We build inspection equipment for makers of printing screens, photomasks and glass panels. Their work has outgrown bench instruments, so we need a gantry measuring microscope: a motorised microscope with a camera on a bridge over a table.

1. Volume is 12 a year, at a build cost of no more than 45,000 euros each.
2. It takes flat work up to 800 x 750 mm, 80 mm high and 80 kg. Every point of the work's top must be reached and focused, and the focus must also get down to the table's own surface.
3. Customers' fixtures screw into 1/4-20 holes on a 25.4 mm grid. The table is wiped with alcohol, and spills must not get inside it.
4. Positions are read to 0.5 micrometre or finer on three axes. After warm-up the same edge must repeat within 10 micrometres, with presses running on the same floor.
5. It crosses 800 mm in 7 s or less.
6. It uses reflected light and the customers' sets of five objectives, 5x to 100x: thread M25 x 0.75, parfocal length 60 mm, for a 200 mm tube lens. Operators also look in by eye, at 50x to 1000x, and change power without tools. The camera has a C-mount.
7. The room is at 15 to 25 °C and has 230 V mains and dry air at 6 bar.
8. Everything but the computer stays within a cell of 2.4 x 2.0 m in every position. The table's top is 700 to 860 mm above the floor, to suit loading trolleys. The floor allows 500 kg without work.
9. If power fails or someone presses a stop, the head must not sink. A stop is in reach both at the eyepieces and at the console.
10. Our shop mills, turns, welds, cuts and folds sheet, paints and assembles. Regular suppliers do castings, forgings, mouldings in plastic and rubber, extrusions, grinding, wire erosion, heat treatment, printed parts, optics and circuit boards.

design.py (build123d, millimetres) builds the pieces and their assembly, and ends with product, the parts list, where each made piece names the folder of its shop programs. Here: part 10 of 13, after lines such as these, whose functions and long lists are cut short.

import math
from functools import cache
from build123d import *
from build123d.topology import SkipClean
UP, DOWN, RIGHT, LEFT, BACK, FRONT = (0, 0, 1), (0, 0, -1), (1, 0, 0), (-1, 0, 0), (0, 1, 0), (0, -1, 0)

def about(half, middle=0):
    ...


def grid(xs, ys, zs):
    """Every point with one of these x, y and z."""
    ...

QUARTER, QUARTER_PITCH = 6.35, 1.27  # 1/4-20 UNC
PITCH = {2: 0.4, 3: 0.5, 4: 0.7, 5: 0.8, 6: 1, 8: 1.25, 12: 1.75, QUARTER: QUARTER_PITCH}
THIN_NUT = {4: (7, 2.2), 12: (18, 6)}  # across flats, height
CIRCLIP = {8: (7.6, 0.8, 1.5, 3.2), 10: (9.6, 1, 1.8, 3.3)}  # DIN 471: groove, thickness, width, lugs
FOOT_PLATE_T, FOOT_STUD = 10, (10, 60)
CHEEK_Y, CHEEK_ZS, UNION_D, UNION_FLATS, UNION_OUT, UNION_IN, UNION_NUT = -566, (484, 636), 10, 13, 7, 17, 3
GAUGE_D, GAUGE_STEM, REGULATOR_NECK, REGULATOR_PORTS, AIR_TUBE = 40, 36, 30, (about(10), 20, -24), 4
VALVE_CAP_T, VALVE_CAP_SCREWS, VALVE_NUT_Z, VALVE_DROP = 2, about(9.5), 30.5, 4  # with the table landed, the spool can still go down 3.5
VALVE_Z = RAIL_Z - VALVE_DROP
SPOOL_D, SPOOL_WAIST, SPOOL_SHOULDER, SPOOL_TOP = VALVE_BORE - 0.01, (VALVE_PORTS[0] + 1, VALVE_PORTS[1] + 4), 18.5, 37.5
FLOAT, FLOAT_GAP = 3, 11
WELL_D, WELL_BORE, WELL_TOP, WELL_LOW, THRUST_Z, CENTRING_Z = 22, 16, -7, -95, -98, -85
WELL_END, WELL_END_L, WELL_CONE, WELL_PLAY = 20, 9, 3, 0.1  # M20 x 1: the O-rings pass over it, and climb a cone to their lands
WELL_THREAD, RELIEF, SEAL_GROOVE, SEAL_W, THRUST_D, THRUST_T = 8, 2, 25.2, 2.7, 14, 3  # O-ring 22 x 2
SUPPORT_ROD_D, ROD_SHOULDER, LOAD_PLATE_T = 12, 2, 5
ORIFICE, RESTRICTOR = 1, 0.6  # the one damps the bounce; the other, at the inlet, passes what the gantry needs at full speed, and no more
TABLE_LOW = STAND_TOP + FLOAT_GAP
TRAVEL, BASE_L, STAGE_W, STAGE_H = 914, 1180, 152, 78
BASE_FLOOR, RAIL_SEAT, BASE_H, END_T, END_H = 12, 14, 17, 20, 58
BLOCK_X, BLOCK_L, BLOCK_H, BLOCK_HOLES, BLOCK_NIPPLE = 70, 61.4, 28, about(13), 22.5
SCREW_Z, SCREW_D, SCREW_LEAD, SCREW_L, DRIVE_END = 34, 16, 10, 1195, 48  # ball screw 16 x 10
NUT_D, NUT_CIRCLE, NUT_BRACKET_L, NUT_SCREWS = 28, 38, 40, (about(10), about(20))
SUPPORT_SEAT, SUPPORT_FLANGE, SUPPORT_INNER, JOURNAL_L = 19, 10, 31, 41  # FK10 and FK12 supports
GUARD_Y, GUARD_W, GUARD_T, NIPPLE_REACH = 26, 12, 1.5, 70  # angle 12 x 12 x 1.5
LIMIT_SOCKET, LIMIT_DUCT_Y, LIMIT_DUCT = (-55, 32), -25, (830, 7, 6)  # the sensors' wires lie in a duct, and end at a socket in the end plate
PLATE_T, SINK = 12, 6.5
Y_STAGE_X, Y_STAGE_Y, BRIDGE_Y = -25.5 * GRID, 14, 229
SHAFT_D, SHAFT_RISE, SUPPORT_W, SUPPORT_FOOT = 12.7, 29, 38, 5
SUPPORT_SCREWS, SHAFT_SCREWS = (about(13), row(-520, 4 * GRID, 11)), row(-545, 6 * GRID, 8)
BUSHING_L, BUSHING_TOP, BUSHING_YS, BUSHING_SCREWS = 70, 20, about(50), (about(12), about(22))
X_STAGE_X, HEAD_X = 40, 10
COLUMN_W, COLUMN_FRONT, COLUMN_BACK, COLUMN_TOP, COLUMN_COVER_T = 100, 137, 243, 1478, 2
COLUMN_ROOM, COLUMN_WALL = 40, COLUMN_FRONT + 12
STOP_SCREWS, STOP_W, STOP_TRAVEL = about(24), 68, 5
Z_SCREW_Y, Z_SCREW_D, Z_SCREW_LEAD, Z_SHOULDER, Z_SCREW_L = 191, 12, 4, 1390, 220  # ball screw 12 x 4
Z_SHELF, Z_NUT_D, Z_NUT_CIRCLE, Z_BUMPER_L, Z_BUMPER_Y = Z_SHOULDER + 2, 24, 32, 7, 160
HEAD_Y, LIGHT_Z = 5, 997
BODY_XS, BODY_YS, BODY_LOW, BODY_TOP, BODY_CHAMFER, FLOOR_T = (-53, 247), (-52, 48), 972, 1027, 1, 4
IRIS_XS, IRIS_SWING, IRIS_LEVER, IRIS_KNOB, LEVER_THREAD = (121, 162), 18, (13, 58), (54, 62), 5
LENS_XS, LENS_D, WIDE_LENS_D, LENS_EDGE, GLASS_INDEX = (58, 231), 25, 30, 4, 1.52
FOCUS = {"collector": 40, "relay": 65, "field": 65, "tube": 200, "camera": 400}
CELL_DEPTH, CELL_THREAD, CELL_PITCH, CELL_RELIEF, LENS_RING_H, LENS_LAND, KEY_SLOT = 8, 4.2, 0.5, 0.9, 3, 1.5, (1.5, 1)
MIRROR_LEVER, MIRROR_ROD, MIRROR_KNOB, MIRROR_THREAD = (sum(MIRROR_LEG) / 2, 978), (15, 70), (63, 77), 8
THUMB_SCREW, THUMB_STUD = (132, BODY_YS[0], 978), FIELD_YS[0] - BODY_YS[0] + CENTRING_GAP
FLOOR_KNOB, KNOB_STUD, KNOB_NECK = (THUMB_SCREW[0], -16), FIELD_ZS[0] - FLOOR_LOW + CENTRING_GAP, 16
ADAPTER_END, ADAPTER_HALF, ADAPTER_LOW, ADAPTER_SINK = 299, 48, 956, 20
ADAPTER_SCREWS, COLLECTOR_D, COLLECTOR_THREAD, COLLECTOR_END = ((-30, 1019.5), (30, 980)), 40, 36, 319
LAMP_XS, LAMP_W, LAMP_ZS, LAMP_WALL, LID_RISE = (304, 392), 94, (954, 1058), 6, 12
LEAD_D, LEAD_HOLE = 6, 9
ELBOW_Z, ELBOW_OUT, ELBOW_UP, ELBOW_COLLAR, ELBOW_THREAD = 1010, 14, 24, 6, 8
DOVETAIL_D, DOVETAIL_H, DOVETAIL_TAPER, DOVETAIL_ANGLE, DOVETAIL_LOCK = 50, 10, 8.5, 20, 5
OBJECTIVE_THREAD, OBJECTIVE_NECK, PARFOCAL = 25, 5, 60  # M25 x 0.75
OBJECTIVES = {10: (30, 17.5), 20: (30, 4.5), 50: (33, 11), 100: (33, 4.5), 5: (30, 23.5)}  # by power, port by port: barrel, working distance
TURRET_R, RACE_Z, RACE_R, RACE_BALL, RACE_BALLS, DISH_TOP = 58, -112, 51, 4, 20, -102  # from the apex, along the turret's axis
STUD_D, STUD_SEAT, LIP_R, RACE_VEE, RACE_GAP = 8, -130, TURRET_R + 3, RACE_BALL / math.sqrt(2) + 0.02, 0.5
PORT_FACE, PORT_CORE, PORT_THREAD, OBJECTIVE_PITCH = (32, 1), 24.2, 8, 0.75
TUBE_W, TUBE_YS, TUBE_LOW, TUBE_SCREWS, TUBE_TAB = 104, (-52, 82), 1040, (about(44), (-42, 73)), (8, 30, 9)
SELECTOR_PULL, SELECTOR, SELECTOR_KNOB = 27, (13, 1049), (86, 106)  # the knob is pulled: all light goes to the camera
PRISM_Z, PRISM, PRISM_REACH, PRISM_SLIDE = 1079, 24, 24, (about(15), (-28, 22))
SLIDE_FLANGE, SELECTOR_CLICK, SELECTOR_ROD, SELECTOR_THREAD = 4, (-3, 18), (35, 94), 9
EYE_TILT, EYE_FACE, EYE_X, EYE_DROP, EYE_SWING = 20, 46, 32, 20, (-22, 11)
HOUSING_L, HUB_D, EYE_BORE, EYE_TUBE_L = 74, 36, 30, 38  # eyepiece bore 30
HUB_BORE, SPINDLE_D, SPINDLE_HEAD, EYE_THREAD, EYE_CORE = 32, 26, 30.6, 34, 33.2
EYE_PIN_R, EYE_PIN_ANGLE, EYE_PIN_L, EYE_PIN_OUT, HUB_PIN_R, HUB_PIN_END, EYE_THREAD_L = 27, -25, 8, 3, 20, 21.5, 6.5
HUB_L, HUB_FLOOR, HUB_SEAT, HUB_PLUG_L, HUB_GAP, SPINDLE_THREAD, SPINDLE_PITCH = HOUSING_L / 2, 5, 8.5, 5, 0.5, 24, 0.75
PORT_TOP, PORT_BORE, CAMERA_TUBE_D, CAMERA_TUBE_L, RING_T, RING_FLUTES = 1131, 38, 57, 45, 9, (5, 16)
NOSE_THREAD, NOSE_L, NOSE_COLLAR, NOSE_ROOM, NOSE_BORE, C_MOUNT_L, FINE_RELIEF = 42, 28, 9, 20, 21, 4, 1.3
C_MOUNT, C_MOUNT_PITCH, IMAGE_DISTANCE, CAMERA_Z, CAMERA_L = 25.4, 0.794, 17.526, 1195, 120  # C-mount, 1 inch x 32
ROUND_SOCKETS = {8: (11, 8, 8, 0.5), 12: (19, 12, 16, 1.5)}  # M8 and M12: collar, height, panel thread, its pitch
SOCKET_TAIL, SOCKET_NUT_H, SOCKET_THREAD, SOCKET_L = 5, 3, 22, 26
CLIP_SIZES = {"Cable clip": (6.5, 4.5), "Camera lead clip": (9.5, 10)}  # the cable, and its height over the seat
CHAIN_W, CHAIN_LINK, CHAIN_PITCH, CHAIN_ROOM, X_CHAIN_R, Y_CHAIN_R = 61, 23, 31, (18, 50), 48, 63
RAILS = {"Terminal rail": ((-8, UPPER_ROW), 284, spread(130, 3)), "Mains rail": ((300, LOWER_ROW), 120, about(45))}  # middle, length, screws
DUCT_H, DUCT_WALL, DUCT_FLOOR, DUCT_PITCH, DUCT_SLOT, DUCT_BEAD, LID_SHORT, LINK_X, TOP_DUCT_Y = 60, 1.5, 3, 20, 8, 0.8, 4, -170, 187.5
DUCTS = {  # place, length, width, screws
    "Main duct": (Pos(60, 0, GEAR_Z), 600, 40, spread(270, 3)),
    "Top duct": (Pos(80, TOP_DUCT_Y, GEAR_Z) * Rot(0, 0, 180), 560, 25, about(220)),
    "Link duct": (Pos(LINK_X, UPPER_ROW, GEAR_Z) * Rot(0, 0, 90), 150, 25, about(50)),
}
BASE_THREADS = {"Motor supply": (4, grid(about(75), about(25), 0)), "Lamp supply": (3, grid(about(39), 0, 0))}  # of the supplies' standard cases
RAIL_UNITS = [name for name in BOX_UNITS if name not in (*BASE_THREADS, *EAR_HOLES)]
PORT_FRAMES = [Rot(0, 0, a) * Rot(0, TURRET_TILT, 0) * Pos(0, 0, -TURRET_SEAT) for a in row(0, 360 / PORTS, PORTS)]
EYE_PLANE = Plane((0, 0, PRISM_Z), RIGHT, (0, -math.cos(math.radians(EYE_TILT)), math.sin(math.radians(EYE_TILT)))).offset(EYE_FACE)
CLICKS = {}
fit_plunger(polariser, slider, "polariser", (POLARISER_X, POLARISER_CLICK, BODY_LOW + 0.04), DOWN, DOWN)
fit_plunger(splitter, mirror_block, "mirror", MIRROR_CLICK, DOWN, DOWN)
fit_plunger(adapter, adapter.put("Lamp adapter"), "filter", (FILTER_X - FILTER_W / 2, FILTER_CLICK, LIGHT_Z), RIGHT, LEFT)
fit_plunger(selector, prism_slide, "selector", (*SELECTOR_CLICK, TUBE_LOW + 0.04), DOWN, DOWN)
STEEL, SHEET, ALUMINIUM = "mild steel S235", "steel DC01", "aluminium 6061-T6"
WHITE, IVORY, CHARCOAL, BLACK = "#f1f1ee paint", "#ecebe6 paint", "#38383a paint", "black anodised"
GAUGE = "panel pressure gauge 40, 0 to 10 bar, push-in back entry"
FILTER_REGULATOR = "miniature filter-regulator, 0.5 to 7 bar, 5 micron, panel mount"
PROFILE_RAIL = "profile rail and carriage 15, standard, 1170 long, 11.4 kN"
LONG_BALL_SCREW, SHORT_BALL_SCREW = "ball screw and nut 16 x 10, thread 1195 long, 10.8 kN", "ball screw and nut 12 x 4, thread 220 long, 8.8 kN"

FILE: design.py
FK12, FK10, FF12 = "fixed screw support FK12, flange 54, pilot 36", "fixed screw support FK10, flange 52, pilot 34", "free screw support FF12, flange 52, pilot 34"
LONG_MOTOR, SHORT_MOTOR = "stepper motor NEMA 23 with rear damper, round, 56 x 135, 3 N m, 2.8 A, M12 socket", "stepper motor NEMA 23 with encoder, round, 56 x 74, 1.2 N m, 2.8 A"
ROLLER_WAY = "crossed roller linear guide, size 4, 290 long"
BRAKE = "spring-applied brake 0.5 N m, 24 V 7 W, bore 6, 46 x 25, flange"
SEALED_SCALE = "linear scale slim, measures 170, 0.1 micron"
IRIS, EYEPIECE = "short-throw lever iris diaphragm 34, plain spigot 25, opens 2 to 18, with friction ring", "focusing eyepiece 10x, field 22, barrel 30, 5 dioptres each way"
PLUNGER = "ball plunger with its spring, smooth body 4 x 6, ball 3, 3 to 6 N"
TUBE_LENS, CAMERA_LENS = (f"achromatic doublet lens {d} mm, f {FOCUS[name]} mm, cemented, coated for 400 to 700 nm" for d, name in ((WIDE_LENS_D, "tube"), (LENS_D, "camera")))
OBJECTIVE = "plan objective M25 x 0.75, parfocal 60, for reflected light, of a set 5x to 100x"
DISTRIBUTOR = "push-in terminal block for the top-hat rail, {} ways in common, 2.5 mm2, 24 A"
X_DRAG_CHAIN, Y_DRAG_CHAIN = (f"drag chain 18 x 50 inside, opening crossbars, R {r}, travel {TRAVEL}" for r in (X_CHAIN_R, Y_CHAIN_R))
CAMERA, JOG = "colour camera, C-mount, 24 V 5 W, Gigabit Ethernet", "three-axis joystick, 5 V, in a desk box with a key, a switched potentiometer and an emergency stop button, 2 NC"
ISOLATOR = "main switch, two poles, 16 A, lockable, in a 68 x 68 box with a tapped base and a gland"
SPLIT_ENTRY = "split EMC cable entry frame with eleven slit grommets in a row, for a cut-out of 220 x 22"
DISPLAY, STOP = "20 inch monitor on its stand, 230 V 55 W", "emergency stop button, 40 mm head, 2 NC, in a 68 x 68 box with a tapped base and an M12 socket"


def thread(outside, d, pitch, start, end):
    return {"male": outside, "d": d, "pitch": pitch, "from": list(start), "to": list(end)}


def male(d, pitch, start, end):
    return thread(True, d, pitch, (0, 0, start), (0, 0, end))


def female(d, pitch, start, end):
    return thread(False, d, pitch, (0, 0, start), (0, 0, end))


def tapped(d, depth, points, way):
    return [thread(False, d, PITCH[d], p, Vector(p) + Vector(way) * depth) for p in points]


def eye_thread(x):
    return thread(False, EYE_THREAD, SPINDLE_PITCH, (x, -EYE_DROP, HOUSING_L), (x, -EYE_DROP, HOUSING_L - EYE_THREAD_L))


def cell_thread(d, mouth, way):
    return thread(False, d + 1, CELL_PITCH, mouth, Vector(mouth) + Vector(way) * CELL_THREAD)


def made(material, finish, *threads):
    return {"material": material, "finish": finish, **({"threads": threads} if threads else {})}


def bought(name, material, finish, grams, *threads):
    return {"bought": name, "grams": grams, **made(material, finish, *threads)}


def glass(name, grams):
    return bought(name, "glass", "clear", grams)


def cased(piece, name, grams):
    if piece in RAIL_UNITS:
        return bought(f"{name}, for the top-hat rail", "PA6", "grey plastic", grams)
    size, pattern = BASE_THREADS.get(piece, (0, []))
    return bought(name, "aluminium", "aluminium", grams, *tapped(size, 5, pattern, UP))


def grommet(hole, panel, grams):
    return bought(f"silicone cable grommet for a {hole} mm hole in a {panel} mm wall", "silicone rubber", "black rubber", grams)


def panel_socket(size, pins, wall, grams):
    d, pitch = ROUND_SOCKETS[size][2:]
    return bought(f"M{size} panel socket, {pins} pins, solder cups, thread M{d} x {pitch} for a {wall:g} mm wall", "brass", "nickel", grams, male(d, pitch, 0, -wall - SOCKET_TAIL))


def panel_socket_nut(size, grams):
    d, pitch = ROUND_SOCKETS[size][2:]
    return bought(f"panel nut M{d} x {pitch}", "brass", "nickel", grams, female(d, pitch, 0, SOCKET_NUT_H))


def circlip(d, grams):
    groove, t = CIRCLIP[d][:2]
    return {**bought(f"shaft circlip DIN 471 {d} x {t}, groove {groove} x {t + 0.1:.1f}", "spring steel", "blackened steel", grams), "flexible": True}


def way_cover(form):
    return {**bought(f"bellows way cover 204 x 51, 68 folds, 190 to 1140 long, {form}", "rubber coated fabric", "black rubber", 450), "flexible": True}


PIECES = {
    # Stand
    "Leg": made(STEEL, WHITE),
    "Floor tie": made(STEEL, WHITE),
    "Left side rail": made(STEEL, WHITE),
    "Right side rail": made(STEEL, WHITE),
    "Front rail": made(STEEL, WHITE),
    "Rear rail": made(STEEL, WHITE),
    "Foot plate": made(STEEL, WHITE),
    "Cleat": made(STEEL, WHITE),
    "Nut bar": made(STEEL, WHITE),
    "Spring pin": bought("slotted spring pin ISO 8752 8 x 16, heavy duty", "spring steel", "blackened steel", 3.6),
    "Rest socket": made(STEEL, WHITE),
    "Levelling foot": bought("low levelling foot M12 x 50, fixed steel base 50, 450 kg", STEEL, "zinc steel", 140, male(12, 1.75, *FOOT_STUD)),
    "Restraint sleeve": made(ALUMINIUM, "aluminium"),
    # Air system
    "Air panel": made(SHEET, WHITE),
    "Panel cheek": made(SHEET, WHITE),
    "Air inlet": bought("push-in bulkhead union for tube 4, M10 x 1, 10 bar", "PBT", "black plastic", 6, male(UNION_D, 1, 0, -UNION_IN)),
    "Air inlet nut": bought("panel nut M10 x 1", "brass", "nickel", 2, female(UNION_D, 1, 0, UNION_NUT)),
    "Gauge case": bought(GAUGE, STEEL, "black paint", 70, male(GAUGE_D, 1, 0, -12)),
    "Gauge dial": bought(GAUGE, "aluminium", "white paint", 2),
    "Gauge nut": bought("panel ring nut M40 x 1", "brass", "nickel", 17, female(GAUGE_D, 1, 0, 5)),
    "Regulator body": bought(FILTER_REGULATOR, "zinc", "black plastic", 190, male(REGULATOR_NECK, 1.5, 0, 12)),
    "Regulator knob": bought(FILTER_REGULATOR, "acetal (POM)", "black plastic", 15),
    "Regulator nut": bought("panel ring nut M30 x 1.5", "PA6", "black plastic", 4, female(REGULATOR_NECK, 1.5, 0, 8)),
    "Valve body": made("brass C360", "brass"),
    "Valve cap": made("stainless steel 304", "stainless steel"),
    "Valve plunger": made("stainless steel 420", "ground steel", male(4, 0.7, SPOOL_TOP, VALVE_NUT_Z - 2)),
    "Valve pad": made("brass C360", "brass", female(4, 0.7, VALVE_NUT_Z + THIN_NUT[4][1], TABLE_LOW - VALVE_Z)),
    "Valve spring": made("stainless steel 304", "stainless steel"),
    "Air fitting": bought("push-in pneumatic fitting M5, 4 mm tube, straight, 10 bar", "brass", "nickel", 7, male(5, 0.8, 0, -4)),
    "Air restrictor": bought(f"push-in pneumatic fitting M5, 4 mm tube, straight, with a fixed orifice of {RESTRICTOR}, 10 bar", "brass", "nickel", 7, male(5, 0.8, 0, -4)),
    "Supply manifold": bought("push-in pneumatic manifold, five ways, 4 mm tube, 10 bar", "PBT", "black plastic", 36),
    "Rear manifold": bought("push-in pneumatic manifold, four ways, 4 mm tube, 10 bar", "PBT", "black plastic", 36),
    "Tube clip": bought("self-adhesive clip for three 4 mm tubes", "PA6", "white plastic", 2),
    # Isolators
    "Load chamber": made(STEEL, "black paint"),
    "Damping can": made(STEEL, "black paint"),
    "Lid seal": {"bought": "ORING 70x1.5"},
    "Chamber lid": made(ALUMINIUM, "aluminium"),
    "Clamp ring": made(ALUMINIUM, BLACK),
    "Diaphragm": bought("rolling diaphragm, NBR on polyester fabric, beaded at rim and hub, bore 68, piston 56, 10 bar", "rubber NBR", "black rubber", 3.5),
    "Piston": made(ALUMINIUM, "aluminium", female(WELL_END, 1, WELL_TOP - WELL_THREAD, WELL_TOP - RELIEF)),
    "Stop disc": made(ALUMINIUM, "aluminium"),
    "Well tube": made("stainless steel 304", "stainless steel", male(WELL_END, 1, WELL_TOP, WELL_TOP - WELL_THREAD), male(WELL_END, 1, WELL_LOW, WELL_LOW + WELL_THREAD)),
    "Well cap": made("brass C360", "brass", female(WELL_END, 1, WELL_LOW + WELL_THREAD - 1, WELL_LOW + RELIEF)),
    "Well seal": {"bought": "ORING 22x2"},
    "Thrust plate": made("tool steel O1", "ground steel"),
    "Support rod": made("stainless steel 303", "stainless steel", male(6, 1, ROD_SHOULDER + RELIEF, FLOAT_GAP - 0.5)),
    "Foot pivot": made("tool steel O1", "ground steel"),
    "Centring ring": {"bought": "ORING 9x4"},
    "Load plate": made(STEEL, "blackened steel", female(6, 1, ROD_SHOULDER, FLOAT_GAP)),
    # Breadboard
    "Top skin": made("stainless steel 430", "stainless steel"),
    "Bottom skin": made(STEEL, "black paint"),
    "Long wall": made(STEEL, "#47474b paint"),
    "Short wall": made(STEEL, "#47474b paint"),
    "Seal sheet": made("PVC", "dark grey plastic"),
    "Long core strip": made("galvanised steel DX51D", "zinc steel"),
    "Short core strip": made("galvanised steel DX51D", "zinc steel"),
    "Core post": made(STEEL, "bright steel"),
    "Badge": made("aluminium 5052-H32", BLACK),
    # X and Y stages
    "Stage base": made(ALUMINIUM, BLACK),
    "Drive end plate": made(ALUMINIUM, BLACK),
    "Idle end plate": made(ALUMINIUM, BLACK),
    "Motor mount": made(ALUMINIUM, "aluminium"),
    "Coupling cover": made("aluminium 5052-H32", "aluminium"),
    "Carriage": made(ALUMINIUM, BLACK),
    "Nut bracket": made(ALUMINIUM, BLACK),
    "Guide rail": bought(PROFILE_RAIL, "bearing steel", "ground steel", 1700),
    "Guide block": bought(PROFILE_RAIL, "bearing steel", "ground steel", 180, *tapped(4, 5, grid(BLOCK_HOLES, BLOCK_HOLES, BLOCK_H), DOWN), *tapped(4, 6, grid(BLOCK_L / 2, 0, BLOCK_NIPPLE), LEFT)),
    "Stage screw": bought(LONG_BALL_SCREW, "bearing steel", "bright steel", 1800, male(SCREW_D, SCREW_LEAD, 0, SCREW_L), male(12, 1, -JOURNAL_L, -27)),
    "Stage nut": bought(LONG_BALL_SCREW, "bearing steel", "grey steel", 241, female(SCREW_D, SCREW_LEAD, -10, 47), *tapped(4, 7, grid(-NUT_CIRCLE / 2, 0, -10), UP)),
    "Fixed support": bought(FK12, "steel C45", "blackened steel", 130),
    "Fixed support rings": bought(FK12, "bearing steel", "ground steel", 25),
    "Free support": bought(FF12, "steel C45", "blackened steel", 60),
    "Free support bearing": bought(FF12, "bearing steel", "ground steel", 20),
    "Circlip 10": circlip(10, 0.43),
    "Grease nipple": bought("grease nipple M4, straight, for guide blocks and ball nuts", "mild steel", "zinc steel", 1, male(4, 0.7, 0, -3.6)),
    "Nipple extension": bought("grease nipple extension M4, 70 long", "brass", "nickel", 17, male(4, 0.7, 0, -5), female(4, 0.7, NIPPLE_REACH, NIPPLE_REACH - 6)),
    "Lock nut M12": bought("precision lock nut M12 x 1, 22 x 8, radial screws", "alloy steel 42CrMo4", "blackened steel", 16, female(12, 1, 0, 8)),
    "Stage coupling": bought("bellows coupling 4.5 N m, 32 x 40, bores 8 and 10, clamp hubs", "aluminium", "aluminium", 60),
    "Stage motor": bought(LONG_MOTOR, "laminated steel", "dark grey paint", 1700),
    "Stage motor shaft": bought(LONG_MOTOR, "stainless steel 303", "ground steel", 16),
    "Bumper": bought("rubber bumper 15 x 24, stud M4", "rubber", "black rubber", 7, male(4, 0.7, 0, -8)),
    "Stage scale": bought("linear encoder scale, 20 micron pitch, 974 long, self-adhesive", "stainless steel", "brass", 90),
    "Read head": bought("linear encoder read head, 0.1 micron, 5 V", "zinc", "dark grey paint", 25),
    "Read head bracket": made(ALUMINIUM, BLACK),
    "Scale guard": made("aluminium 6063-T6", BLACK),
    "Limit sensor": bought("slotted optical limit sensor, 24 V", "PBT", "black plastic", 4),
    "Sensor duct": bought(f"self-adhesive mini duct 7 x 6, cut to {LIMIT_DUCT[0]}", "PVC", "grey plastic", 15),

    "Stage socket": panel_socket(8, 4, END_T, 9),
    "Stage socket nut": panel_socket_nut(8, 1.3),
    "Stage vane": made(SHEET, "zinc steel"),
    "Shipping lock": made(STEEL, "blackened steel"),
    "Bellows runner": made("aluminium 5052-H32", BLACK),
    "Runner spacer": bought("spacer sleeve 8 x 4.3 x 5", "aluminium", "aluminium", 0.5),
    "Front bellows": way_cover("flat"),
    "Rear bellows": way_cover("raised over the motor"),
    "Right bellows": way_cover("flat"),
    "Left bellows": way_cover("raised over the motor"),
    "Idle bellows bracket": made(SHEET, "black paint"),
    "Motor bellows bracket": made(SHEET, "black paint"),
    "Bellows strip": made("aluminium 5052-H32", "aluminium"),
    # Passive rail and bridge
    "Y plate": made(ALUMINIUM, BLACK),
    "Passive bar": made(ALUMINIUM, BLACK),
    "Shaft support": bought("aluminium support rail for a 12.7 shaft, drilled, 1128 long", "aluminium", "aluminium", 1100),
    "Passive shaft": bought("linear shaft 12.7, hardened, ground and tapped, 1128 long", "bearing steel", "ground steel", 1115, *tapped(3, 8, grid(0, SHAFT_SCREWS, -SHAFT_D / 2), UP)),
    "Open bushing": bought("open linear ball bushing 12.7 in a pillow block, self-aligning", "aluminium", "dark grey paint", 210, *tapped(4, 10, grid(*BUSHING_SCREWS, BUSHING_TOP), DOWN)),
    "Bushing riser": made(ALUMINIUM, BLACK),
    "Passive bridge plate": made(ALUMINIUM, BLACK),
    "Driven bridge plate": made(ALUMINIUM, BLACK),
    "Bridge beam": made("aluminium 6063-T6", "aluminium"),
    "Beam cap": bought("end cap for a 76 x 38 slotted profile, push-in", "PA6", "black plastic", 10),
    "Slot nut": bought("T-slot nut for profile, slot 8, M6, steel", "mild steel", "zinc steel", 14, female(6, 1, 1.2, -6.4)),
    "X plate": made(ALUMINIUM, BLACK),
    # Z axis
    "Tray": made(ALUMINIUM, BLACK),
    "Side rim": made(ALUMINIUM, BLACK),
    "Rear rim": made(ALUMINIUM, BLACK),
    "Cable saddle": bought("self-adhesive snap-in cable clip, 5 mm", "PA6", "white plastic", 6),
    "Column": made(ALUMINIUM, BLACK),
    "Column cover": made("aluminium 5052-H32", BLACK),
    "Column socket": panel_socket(12, 8, COLUMN_W / 2 - COLUMN_ROOM, 25),
    "Column socket nut": panel_socket_nut(12, 3.5),
    "Z slide": made(ALUMINIUM, BLACK),
    "Z nut arm": made(ALUMINIUM, BLACK),
    "Z support block": made(ALUMINIUM, BLACK),
    "Z bearing block": made(ALUMINIUM, BLACK),
    "Z vane": made(SHEET, "zinc steel"),
    "Head plate": made(ALUMINIUM, BLACK),
    "Head bracket": made(ALUMINIUM, BLACK),
    "Fixed way": bought(ROLLER_WAY, "bearing steel", "ground steel", 290),
    "Moving way": bought(ROLLER_WAY, "bearing steel", "ground steel", 270),
    "Z screw": bought(SHORT_BALL_SCREW, "bearing steel", "bright steel", 220, male(Z_SCREW_D, Z_SCREW_LEAD, 0, Z_SCREW_L), male(10, 1, -JOURNAL_L, -25)),
    "Z nut": bought(SHORT_BALL_SCREW, "bearing steel", "grey steel", 137, female(Z_SCREW_D, Z_SCREW_LEAD, -10, 30), *tapped(4, 7, grid(-Z_NUT_CIRCLE / 2, 0, -10), UP)),
    "Z support": bought(FK10, "steel C45", "blackened steel", 118),
    "Z support rings": bought(FK10, "bearing steel", "ground steel", 23),
    "Lock nut M10": bought("precision lock nut M10 x 1, 18 x 8, radial screws", "alloy steel 42CrMo4", "blackened steel", 10, female(10, 1, 0, 8)),
    "Z bearing outer ring": {"bought": "BEARING 608"},
    "Z bearing inner ring": {"bought": "BEARING 608"},
    "Circlip 8": circlip(8, 0.24),
    "Brake body": bought(BRAKE, STEEL, "zinc steel", 190),
    "Brake rotor": bought(BRAKE, STEEL, "blackened steel", 13),
    "Brake key": bought("parallel key 2 x 2 x 8 with round ends, steel C45", "steel C45", "bright steel", 0.24),
    "Z coupling": bought("bellows coupling 2 N m, 25 x 32, bore 8, clamp hubs", "aluminium", "aluminium", 30),
    "Z motor": bought(SHORT_MOTOR, "laminated steel", "black paint", 950),
    "Z motor shaft": bought(SHORT_MOTOR, "stainless steel 303", "ground steel", 16),
    "Z bumper": bought("rubber bumper 12 x 7, stud M4", "rubber", "black rubber", 2, male(4, 0.7, 0, -8)),
    "Z scale": bought(SEALED_SCALE, "aluminium", "aluminium", 115),
    "Z read head": bought(SEALED_SCALE, "zinc", "nickel", 90),
    # Illuminator and lamphouse
    "Illuminator body": made(ALUMINIUM, IVORY),
    "Illuminator floor": made(ALUMINIUM, IVORY),
    "Turret boss": made(ALUMINIUM, IVORY),
    "Optic carrier": made(ALUMINIUM, BLACK, cell_thread(LENS_D, (0, 0, LIGHT_Z), LEFT)),
    "Iris carrier": made(ALUMINIUM, BLACK),
    "Iris rocker": made(ALUMINIUM, BLACK),
    "Rocker fork": made(ALUMINIUM, BLACK),
    "Rocker spring": made("stainless steel 304", "stainless steel"),
    "Rocker pin": {"bought": "ISO2338 3x16"},
    "Bench pin": {"bought": "ISO2338 3x8"},
    "Field lens": glass(f"field lens 25 mm, plano-convex, f {FOCUS['field']} mm, edge 4, coated", 6),
    "Relay lens": glass(f"relay lens 25 mm, plano-convex, f {FOCUS['relay']} mm, edge 4, coated", 6),
    "Lens ring 25": made(ALUMINIUM, BLACK, male(LENS_D + 1, CELL_PITCH, 0, LENS_RING_H)),
    "Lens ring 30": made(ALUMINIUM, BLACK, male(WIDE_LENS_D + 1, CELL_PITCH, 0, LENS_RING_H)),
    "Ring dovetail": made("stainless steel 303", "stainless steel"),
    "Iris body": bought(IRIS, "brass", "blackened steel", 30),
    "Iris ring": bought(IRIS, "brass", "blackened steel", 8, *tapped(3, 4, grid(17, 0, 0), LEFT)),
    "Iris lever": made("free-cutting steel 11SMnPb30", "blackened steel", male(3, 0.5, IRIS_LEVER[0], IRIS_LEVER[0] + LEVER_THREAD), male(3, 0.5, IRIS_LEVER[1], IRIS_LEVER[1] - LEVER_THREAD)),
    "Iris knob": made(ALUMINIUM, BLACK, female(3, 0.5, IRIS_KNOB[0], IRIS_KNOB[0] + LEVER_THREAD)),
    "Mirror block": made(ALUMINIUM, BLACK),
    "Guide bush": bought("sintered bronze bush 4 x 7 x 8", "bronze", "bronze", 1.5),
    "Mirror guide": bought("ground shaft 4 h6 x 96, hardened stainless", "stainless steel", "stainless steel", 9),
    "Mirror rod": made("stainless steel 17-4PH", "chrome", male(4, 0.7, MIRROR_ROD[0], MIRROR_ROD[0] + MIRROR_THREAD), male(4, 0.7, MIRROR_ROD[1], MIRROR_ROD[1] - MIRROR_THREAD)),
    "Mirror knob": made("stainless steel 303", "chrome", female(4, 0.7, MIRROR_KNOB[0], MIRROR_KNOB[0] + MIRROR_THREAD + 0.5)),
    "Half mirror": glass("plate beam splitter 36 x 48 x 1, 50:50", 4.5),
    "Analyser glass": glass("polarising filter 22 x 2", 1.9),
    "Polariser slider": made(ALUMINIUM, BLACK),
    "Polariser glass": glass("polarising filter 20 x 2", 1.6),
    "Slider stop pin": {"bought": "ISO2338 3x10"},
    "Plunger body": bought(PLUNGER, "stainless steel", "stainless steel", 0.3),
    "Plunger ball": bought(PLUNGER, "stainless steel", "ground steel", 0.1),
    "Thumb screw": bought("long thumb screw M3 x 16, oval point, with a nylon patch", "stainless steel", "chrome", 5.5, male(3, 0.5, 0, -THUMB_STUD)),
    "Floor knob": bought("knurled knob 16 with stud M3 x 8, oval point, with a nylon patch", "PA6", "black plastic", 4, male(3, 0.5, 0, -KNOB_STUD)),
    "Head socket": bought("M12 power panel socket, T-coded, 12 A, with a silicone lead, thread M12 x 1.5", "PA6", "white plastic", 4, thread(True, 12, 1.5, (0, 0, 0), (0, -ELBOW_THREAD, 0)), thread(False, 12, 1, (0, ELBOW_COLLAR, 0), (0, 1, 0))),
    "Lamp plug": bought("angled M12 power plug, T-coded, 12 A, with a gland for 5 to 8 mm cable", "PA6", "white plastic", 8, thread(True, 12, 1, (0, ELBOW_COLLAR, 0), (0, 1, 0))),
    "Lamp adapter": made(ALUMINIUM, CHARCOAL),
    "Filter holder": made(ALUMINIUM, BLACK),
    "Daylight filter": glass("daylight filter 20 x 2", 1.6),
    "Collector tube": made("PPS-GF40", "black plastic", male(COLLECTOR_THREAD, 1, COLLECTOR_END, LAMP_XS[0] + RELIEF), cell_thread(LENS_D, (0, 0, ADAPTER_END - DOVETAIL_H), UP), cell_thread(WIDE_LENS_D, (0, 0, COLLECTOR_END), DOWN)),
    "Collector lens": glass(f"aspheric collector lens 30 mm, f {FOCUS['collector']} mm", 9),
    "Heat filter": glass("heat-absorbing filter glass 25 x 4, toughened", 5),
    "Lamphouse": made(ALUMINIUM, BLACK, thread(False, COLLECTOR_THREAD, 1, (LAMP_XS[0], 0, LIGHT_Z), (LAMP_XS[0] + LAMP_WALL, 0, LIGHT_Z))),
    "Lamphouse lid": made(ALUMINIUM, BLACK),
    "Lamp shield": made(ALUMINIUM, "aluminium"),
    "Shield post": bought("ceramic spacer sleeve 6 x 3.2 x 8", "steatite", "white ceramic", 0.45),
    "Lamp socket": bought("ceramic lamp socket G6.35, 12 V 100 W", "steatite", "white ceramic", 14),
    "Halogen lamp": glass("halogen lamp 12 V 50 W, G6.35", 3),
    # Turret
    "Fixed dish": made("aluminium 7075-T6", CHARCOAL, female(6, 1, RACE_Z + RACE_GAP, DISH_TOP)),
    "Turret neck": made(ALUMINIUM, CHARCOAL),
    "Turning dish": made("aluminium 7075-T6", CHARCOAL, *[thread(False, OBJECTIVE_THREAD, OBJECTIVE_PITCH, port.position, (port * Pos(0, 0, PORT_THREAD)).position) for port in PORT_FRAMES]),
    "Upper race": made("alloy steel 42CrMo4", "grey steel"),
    "Index ring": made("alloy steel 42CrMo4", "blackened steel"),
    "Race ball": {"bought": "BALL 4"},
    "Detent ball": {"bought": "BALL 4"},
    "Ball spacer": made("brass C260", "brass"),
    "Turret stud": made("stainless steel 303", "stainless steel", male(6, 1, DISH_TOP - 0.5, RACE_Z + RACE_GAP + RELIEF)),
    "Thrust washer": bought("thrust washer 8 x 16 x 1, bronze with a PTFE face", "bronze", "bronze", 1.3),
    "Turret spring": bought("crest-to-crest wave spring 8.5 x 12, 4.3 high when free, 60 N at 2", "spring steel", "stainless steel", 0.5),
    "Detent block": made(ALUMINIUM, BLACK),
    "Detent leaf": {**made("stainless spring steel 301", "stainless steel"), "flexible": True},
    **{f"Objective {power}x": bought(OBJECTIVE, "brass", "chrome", 150, male(OBJECTIVE_THREAD, OBJECTIVE_PITCH, 0, OBJECTIVE_NECK)) for power in OBJECTIVES},
    "Objective front lens": glass(OBJECTIVE, 1.5),
    "Objective rear lens": glass(OBJECTIVE, 3),
    # Trinocular tube and camera
    "Tube base": made(ALUMINIUM, IVORY, cell_thread(WIDE_LENS_D, (0, 0, TUBE_LOW), DOWN)),
    "Tube body": made(ALUMINIUM, IVORY, thread(False, SPINDLE_THREAD, SPINDLE_PITCH, EYE_PLANE.origin, EYE_PLANE.offset(-HUB_PLUG_L - 1.5).origin)),
    "Tube lens crown": glass(TUBE_LENS, 4),
    "Tube lens flint": glass(TUBE_LENS, 5),
    "Prism slide": made("brass C360", "blackened steel", *tapped(4, 8, grid(PRISM_SLIDE[0][1], *SELECTOR), LEFT)),
    "Roof prism": glass("Amici roof prism 24, 70 degree deviation, coated", 42),
    "Selector rod": made("stainless steel 17-4PH", "chrome", male(4, 0.7, SELECTOR_ROD[0], SELECTOR_ROD[0] + SELECTOR_THREAD), male(4, 0.7, SELECTOR_ROD[1], SELECTOR_ROD[1] - SELECTOR_THREAD)),
    "Selector knob": made("stainless steel 303", "chrome", female(4, 0.7, SELECTOR_KNOB[0], SELECTOR_KNOB[0] + SELECTOR_THREAD + 1)),
    "Eye spindle": made("brass C360", "brass", male(SPINDLE_THREAD, SPINDLE_PITCH, -HUB_PLUG_L, -FINE_RELIEF)),
    "Eye stop pin": {"bought": "ISO2338 3x8"},
    "Friction washer": bought("wave spring washer 26.4 x 30.5 x 0.5, four waves, 1.5 high when free, 140 N at 1", "spring steel", "blackened steel", 0.75),
    "Hub shim": bought("hardened shim washer 26.4 x 30.5 x 0.2", "spring steel", "ground steel", 0.3),
    "Left prism housing": made(ALUMINIUM, CHARCOAL, eye_thread(-EYE_X)),
    "Right prism housing": made(ALUMINIUM, CHARCOAL, eye_thread(EYE_X)),
    "Hub plug": made(ALUMINIUM, BLACK, female(SPINDLE_THREAD, SPINDLE_PITCH, 0, -HUB_PLUG_L)),
    "Hub cap": made(ALUMINIUM, CHARCOAL),
    "Prism cell": made(ALUMINIUM, BLACK),
    "Hub cell": made(ALUMINIUM, BLACK),
    "Splitter cube": glass("beam splitter cube 21, 50:50, coated", 22),
    "Eye prism": glass("right-angle prism 21, coated", 11),
    "Eye mirror": glass("right-angle mirror 21, aluminised on its long face", 11),
    "Eyepiece tube": made(ALUMINIUM, BLACK, male(EYE_THREAD, SPINDLE_PITCH, 1.5 - EYE_THREAD_L, -FINE_RELIEF)),
    "Eyepiece": bought(EYEPIECE, "aluminium", "black plastic", 40),
    "Dioptre ring": bought(EYEPIECE, "aluminium", "black plastic", 30),
    "Eye lens": glass(EYEPIECE, 6),
    "Camera tube": made(ALUMINIUM, IVORY, cell_thread(LENS_D, (0, 0, -DOVETAIL_H), UP)),
    "Camera lens crown": glass(CAMERA_LENS, 2),
    "Camera lens flint": glass(CAMERA_LENS, 4),
    "Focus lock ring": made("stainless steel 303", "chrome", female(NOSE_THREAD, 1, 0, RING_T)),
    "Camera nose": made(ALUMINIUM, BLACK, male(NOSE_THREAD, 1, -NOSE_COLLAR - RING_T, -NOSE_COLLAR - RELIEF), male(C_MOUNT, C_MOUNT_PITCH, C_MOUNT_L, FINE_RELIEF)),
    "Camera": bought(CAMERA, "aluminium", "#dcdcda paint", 280, female(C_MOUNT, C_MOUNT_PITCH, 0, 6)),
    "Camera sensor": glass(CAMERA, 0.8),
    # Monitor and controls
    "Monitor": bought(DISPLAY, "ABS", "#34343a plastic", 3600),
    "Monitor screen": bought(DISPLAY, "glass", "#030303 paint", 1400),
    "Screen cushion": bought(DISPLAY, "foam", "black rubber", 5),
    "Monitor stand": bought(DISPLAY, "ABS", "#34343a plastic", 2600),
    "Shelf": made(STEEL, WHITE),
    "Shelf rib": made(STEEL, WHITE),
    "Stop station": bought(STOP, "PC", "yellow plastic", 130, *tapped(4, 8, grid(STOP_SCREWS, 0, 0), UP)),
    "Stop button": bought(STOP, "PA6", "red plastic", 30),
    "Jog box": bought(JOG, "ABS", "black plastic", 450),
    "Dimmer knob": bought(JOG, "ABS", "grey plastic", 5),
    "Jog stop button": bought(JOG, "PA6", "red plastic", 15),
    "Main switch": bought(ISOLATOR, "PC", "grey plastic", 190, *tapped(4, 8, grid(STOP_SCREWS, 0, 0), UP)),
    "Switch handle": bought(ISOLATOR, "PA6", "black plastic", 15),
    "Y trough": made(SHEET, "black paint"),
    "X trough": made(SHEET, "black paint"),
    "Chain arm": made(SHEET, "black paint"),
    "Y chain": bought(Y_DRAG_CHAIN, "PA6-GF30", "black plastic", 170),
    "Y chain upper run": bought(Y_DRAG_CHAIN, "PA6-GF30", "black plastic", 290),
    "X chain": bought(X_DRAG_CHAIN, "PA6-GF30", "black plastic", 230),
    "X chain upper run": bought(X_DRAG_CHAIN, "PA6-GF30", "black plastic", 190),
    "Chain end": made(STEEL, "blackened steel"),
    "Loom lug": made(STEEL, WHITE),
    "Loom arm": made(STEEL, WHITE),
    "Tie rail": made(STEEL, WHITE),
    "Socket plate": made(STEEL, WHITE),
    "Loom clamp": made("acetal (POM)", "black plastic"),
    "Lead channel": made("acetal (POM)", "black plastic"),
    "Loom pad": made("rubber EPDM", "black rubber"),
    **{piece: bought(f"screw-on cable clip for {d} mm cable, M3", "PA6", "black plastic", 0.8) for piece, (d, _) in CLIP_SIZES.items()},
    "Tie mount": bought("self-adhesive cable tie mount 19 x 19", "PA6", "black plastic", 0.7),
    "Lead comb": bought("self-adhesive cable comb, 8 slots for 6.5 mm", "PA6", "black plastic", 7),
    "Drive box": made(SHEET, WHITE),
    "Drive box cover": made(SHEET, WHITE),
    "Mounting plate": made("galvanised steel DX51D", "zinc steel"),
    "Plate standoff": {"bought": "STANDOFF M4x8"},
    "Fan": bought("fan 60 x 15, 24 V 2 W, 30 m3/h, with a two-pin header", "PBT", "black plastic", 45),
    "Circuit breaker": cased("Circuit breaker", "miniature circuit breaker, two poles, C 6 A", 210),
    "Motor supply": cased("Motor supply", "enclosed power supply 48 V 200 W, 4.4 A", 660),
    "Lamp supply": cased("Lamp supply", "enclosed power supply 12 V 100 W, 8.5 A, dimmed and switched by its control input", 340),
    "Logic supply": cased("Logic supply", "power supply 24 V 60 W, 2.5 A, double-insulated", 190),
    "Stepper drive": cased("Stepper drive", "microstepping drive 48 V 4.2 A", 280),
    "Safety relay": cased("Safety relay", "safety relay 24 V, two channels, three contacts of 6 A, monitored reset", 320),
    "Contactor": cased("Contactor", "contactor 3-pole 9 A, coil 24 V DC", 220),
    "Motion controller": cased("Motion controller", "three-axis motion controller 24 V 8 W, encoder inputs, Ethernet", 300),
    "Field terminals": cased("Field terminals", "terminal strip, 19 ways at 3.81, coded sockets on one side and screws on the other", 90),
    **{name: bought(f"slotted wiring duct {width} x {DUCT_H}, cut to {length}", "PVC", "grey plastic", round(0.45 * length)) for name, (_, length, width, _) in DUCTS.items()},
    **{f"{name} lid": bought(f"snap-on lid for a wiring duct {width} wide, cut to {length - LID_SHORT}", "PVC", "grey plastic", round(0.0027 * width * length)) for name, (_, length, width, _) in DUCTS.items()},
    "Interface board": made("FR4", "green plastic"),
    "Earth tag": bought("crimp ring terminal M4 for the earth wire, 1.5 mm2", "copper", "nickel", 1.5),
    **{name: bought(f"top-hat rail 35 x 7.5, cut to {length}", "mild steel", "zinc steel", round(0.35 * length)) for name, (_, length, _) in RAILS.items()},
    "Rail end stop": bought("snap-on end stop for the top-hat rail, 6 wide", "PA6", "grey plastic", 4),
    "Toothed washer": bought("toothed lock washer DIN 6797 A 4.3", "spring steel", "zinc steel", 0.1),
    "Terminal block": bought(DISTRIBUTOR.format("six"), "PA6", "grey plastic", 18),
    "Wide terminal block": bought(DISTRIBUTOR.format("twelve"), "PA6", "grey plastic", 34),
    "Network socket": bought("RJ45 panel feed-through, M22", "PA6", "black plastic", 12, male(SOCKET_THREAD, 1, 0, -12)),
    "Video socket": bought("HDMI panel feed-through, M22", "PA6", "black plastic", 12, male(SOCKET_THREAD, 1, 0, -12)),
    "Socket nut": bought("panel ring nut M22 x 1", "PA6", "black plastic", 1.5, female(SOCKET_THREAD, 1, 0, 5)),
    "Box spacer": bought("plain spacer 16 x 6.4 x 5", "mild steel", "zinc steel", 6.5),
    "Standoff": {"bought": "STANDOFF M3x12"},
    "Cable gland": bought("cable gland M12 x 1.5", "PA6", "black plastic", 4, male(12, 1.5, 0, -8)),
    "Motor gland": bought("EMC cable gland M12 x 1.5, whose spring earths the screen", "brass", "nickel", 16, male(12, 1.5, 0, -8)),
    "Gland nut": bought("toothed gland lock nut M12 x 1.5", "brass", "nickel", 4, female(12, 1.5, 0, 5)),
    "Mains gland": bought("cable gland M16 x 1.5", "PA6", "black plastic", 6, male(16, 1.5, 0, -8)),
    "Mains gland nut": bought("gland lock nut M16 x 1.5", "PA6", "black plastic", 1.1, female(16, 1.5, 0, 5)),
    "Entry frame": bought(SPLIT_ENTRY, "PA6", "black plastic", 70),
    "Entry grommets": bought(SPLIT_ENTRY, "rubber", "black rubber", 70),
    "Floor grommet": grommet(LEAD_HOLE, FLOOR_T, 0.5),
    "Lamphouse grommet": grommet(LEAD_HOLE, LAMP_WALL, 0.6),
    "Tray grommet": bought(f"rubber edging for a {PLATE_T} mm wall, cut to 270", "rubber EPDM", "black rubber", 9),
    "Mains inlet": bought("C14 mains inlet with fuse, 250 V 10 A, tabs 6.3, snaps into 2 mm sheet", "PA6", "black plastic", 28),
    # Screws
    "Table cap screw": bought("socket cap screw 1/4-20 x 3/4", "alloy steel", "blackened steel", 7, male(QUARTER, QUARTER_PITCH, 0, -19)),
    "Table sunk screw": bought("socket cap screw 1/4-20 x 1/2", "alloy steel", "blackened steel", 5.5, male(QUARTER, QUARTER_PITCH, 0, -12.7)),
    "Table button screw": bought("button head screw 1/4-20 x 3/4", "stainless steel", "stainless steel", 6, male(QUARTER, QUARTER_PITCH, 0, -19)),
    "Button screw M3x6": {"bought": "ISO7380 M3x6"},
    "Button screw M3x10": {"bought": "ISO7380 M3x10"},
    "Button screw M4x6": {"bought": "ISO7380 M4x6"},
    "Button screw M4x8": {"bought": "ISO7380 M4x8"},
    "Button screw M4x10": {"bought": "ISO7380 M4x10"},
    "Button screw M5x6": {"bought": "ISO7380 M5x6"},
    "Cap screw M3x8": {"bought": "ISO4762 M3x8"},
    "Cap screw M3x12": {"bought": "ISO4762 M3x12"},
    "Cap screw M3x16": {"bought": "ISO4762 M3x16"},
    "Cap screw M3x20": {"bought": "ISO4762 M3x20"},
    "Cap screw M3x30": {"bought": "ISO4762 M3x30"},
    "Cap screw M4x12": {"bought": "ISO4762 M4x12"},
    "Cap screw M4x16": {"bought": "ISO4762 M4x16"},
    "Cap screw M4x20": {"bought": "ISO4762 M4x20"},
    "Cap screw M4x25": {"bought": "ISO4762 M4x25"},
    "Cap screw M4x30": {"bought": "ISO4762 M4x30"},
    "Cap screw M4x40": {"bought": "ISO4762 M4x40"},
    "Cap screw M5x8": {"bought": "ISO4762 M5x8"},
    "Cap screw M5x16": {"bought": "ISO4762 M5x16"},
    "Cap screw M5x20": {"bought": "ISO4762 M5x20"},
    "Cap screw M5x25": {"bought": "ISO4762 M5x25"},
    "Cap screw M5x30": {"bought": "ISO4762 M5x30"},
    "Cap screw M6x12": {"bought": "ISO4762 M6x12"},
    "Cap screw M6x16": {"bought": "ISO4762 M6x16"},
    "Cap screw M6x20": {"bought": "ISO4762 M6x20"},
    "Cap screw M6x65": {"bought": "ISO4762 M6x65"},
    "Cap screw M8x25": {"bought": "ISO4762 M8x25"},
    "Cap screw M8x90": {"bought": "ISO4762 M8x90"},
    "Set screw M3x5": {"bought": "ISO4026 M3x5"},
    "Set screw M4x6": {"bought": "ISO4026 M4x6"},
    "Set screw M4x10": {"bought": "ISO4026 M4x10"},
    "Set screw M4x25": {"bought": "ISO4026 M4x25"},
    "Clinch nut": {"bought": "CLINCH M4"},
    "Stiff nut": bought("nylon-insert lock nut M4, DIN 985", "mild steel", "zinc steel", 1, female(4, 0.7, 0, 5)),
    "Thin nut M4": {"bought": "ISO4035 M4"},
    "Thin nut M12": {"bought": "ISO4035 M12"},
    "Dowel": bought("hardened dowel pin 5 m6 x 16, steel, ISO 8734", "hardened steel, 60 HRC", "ground steel", 2.5),
}
for name, entry in PIECES.items():
    if "bought" not in entry:
        entry["folder"] = name.lower().replace(" ", "_")


def joint(name, kind, on, moves, at, axis, limits=None, **more):
    return {"name": name, "type": kind, "on": on, "moves": moves, "at": list(at), "axis": list(axis), **({"range": list(limits)} if limits else {}), **more}


def stops(name, limits, low, high):
    return [{"joint": name, "at": at, "between": pair} for at, pair in zip(limits, (low, high))]


X_RANGE, Y_RANGE = about(TRAVEL / 2, X_STAGE_X - HEAD_X), about(TRAVEL / 2, Y_STAGE_Y - BRIDGE_Y)
ROCKER_SWING, LEVER_MIDWAY = 1.6, {"field iris": IRIS_SWING / 2}
CLICK_PAIRS = {name: [f"Plunger ball-{k}", other] for k, (name, other) in enumerate(zip(CLICKS, ("Illuminator floor-1", "Illuminator floor-1", "Filter holder-1", "Tube base-1")), 1)}
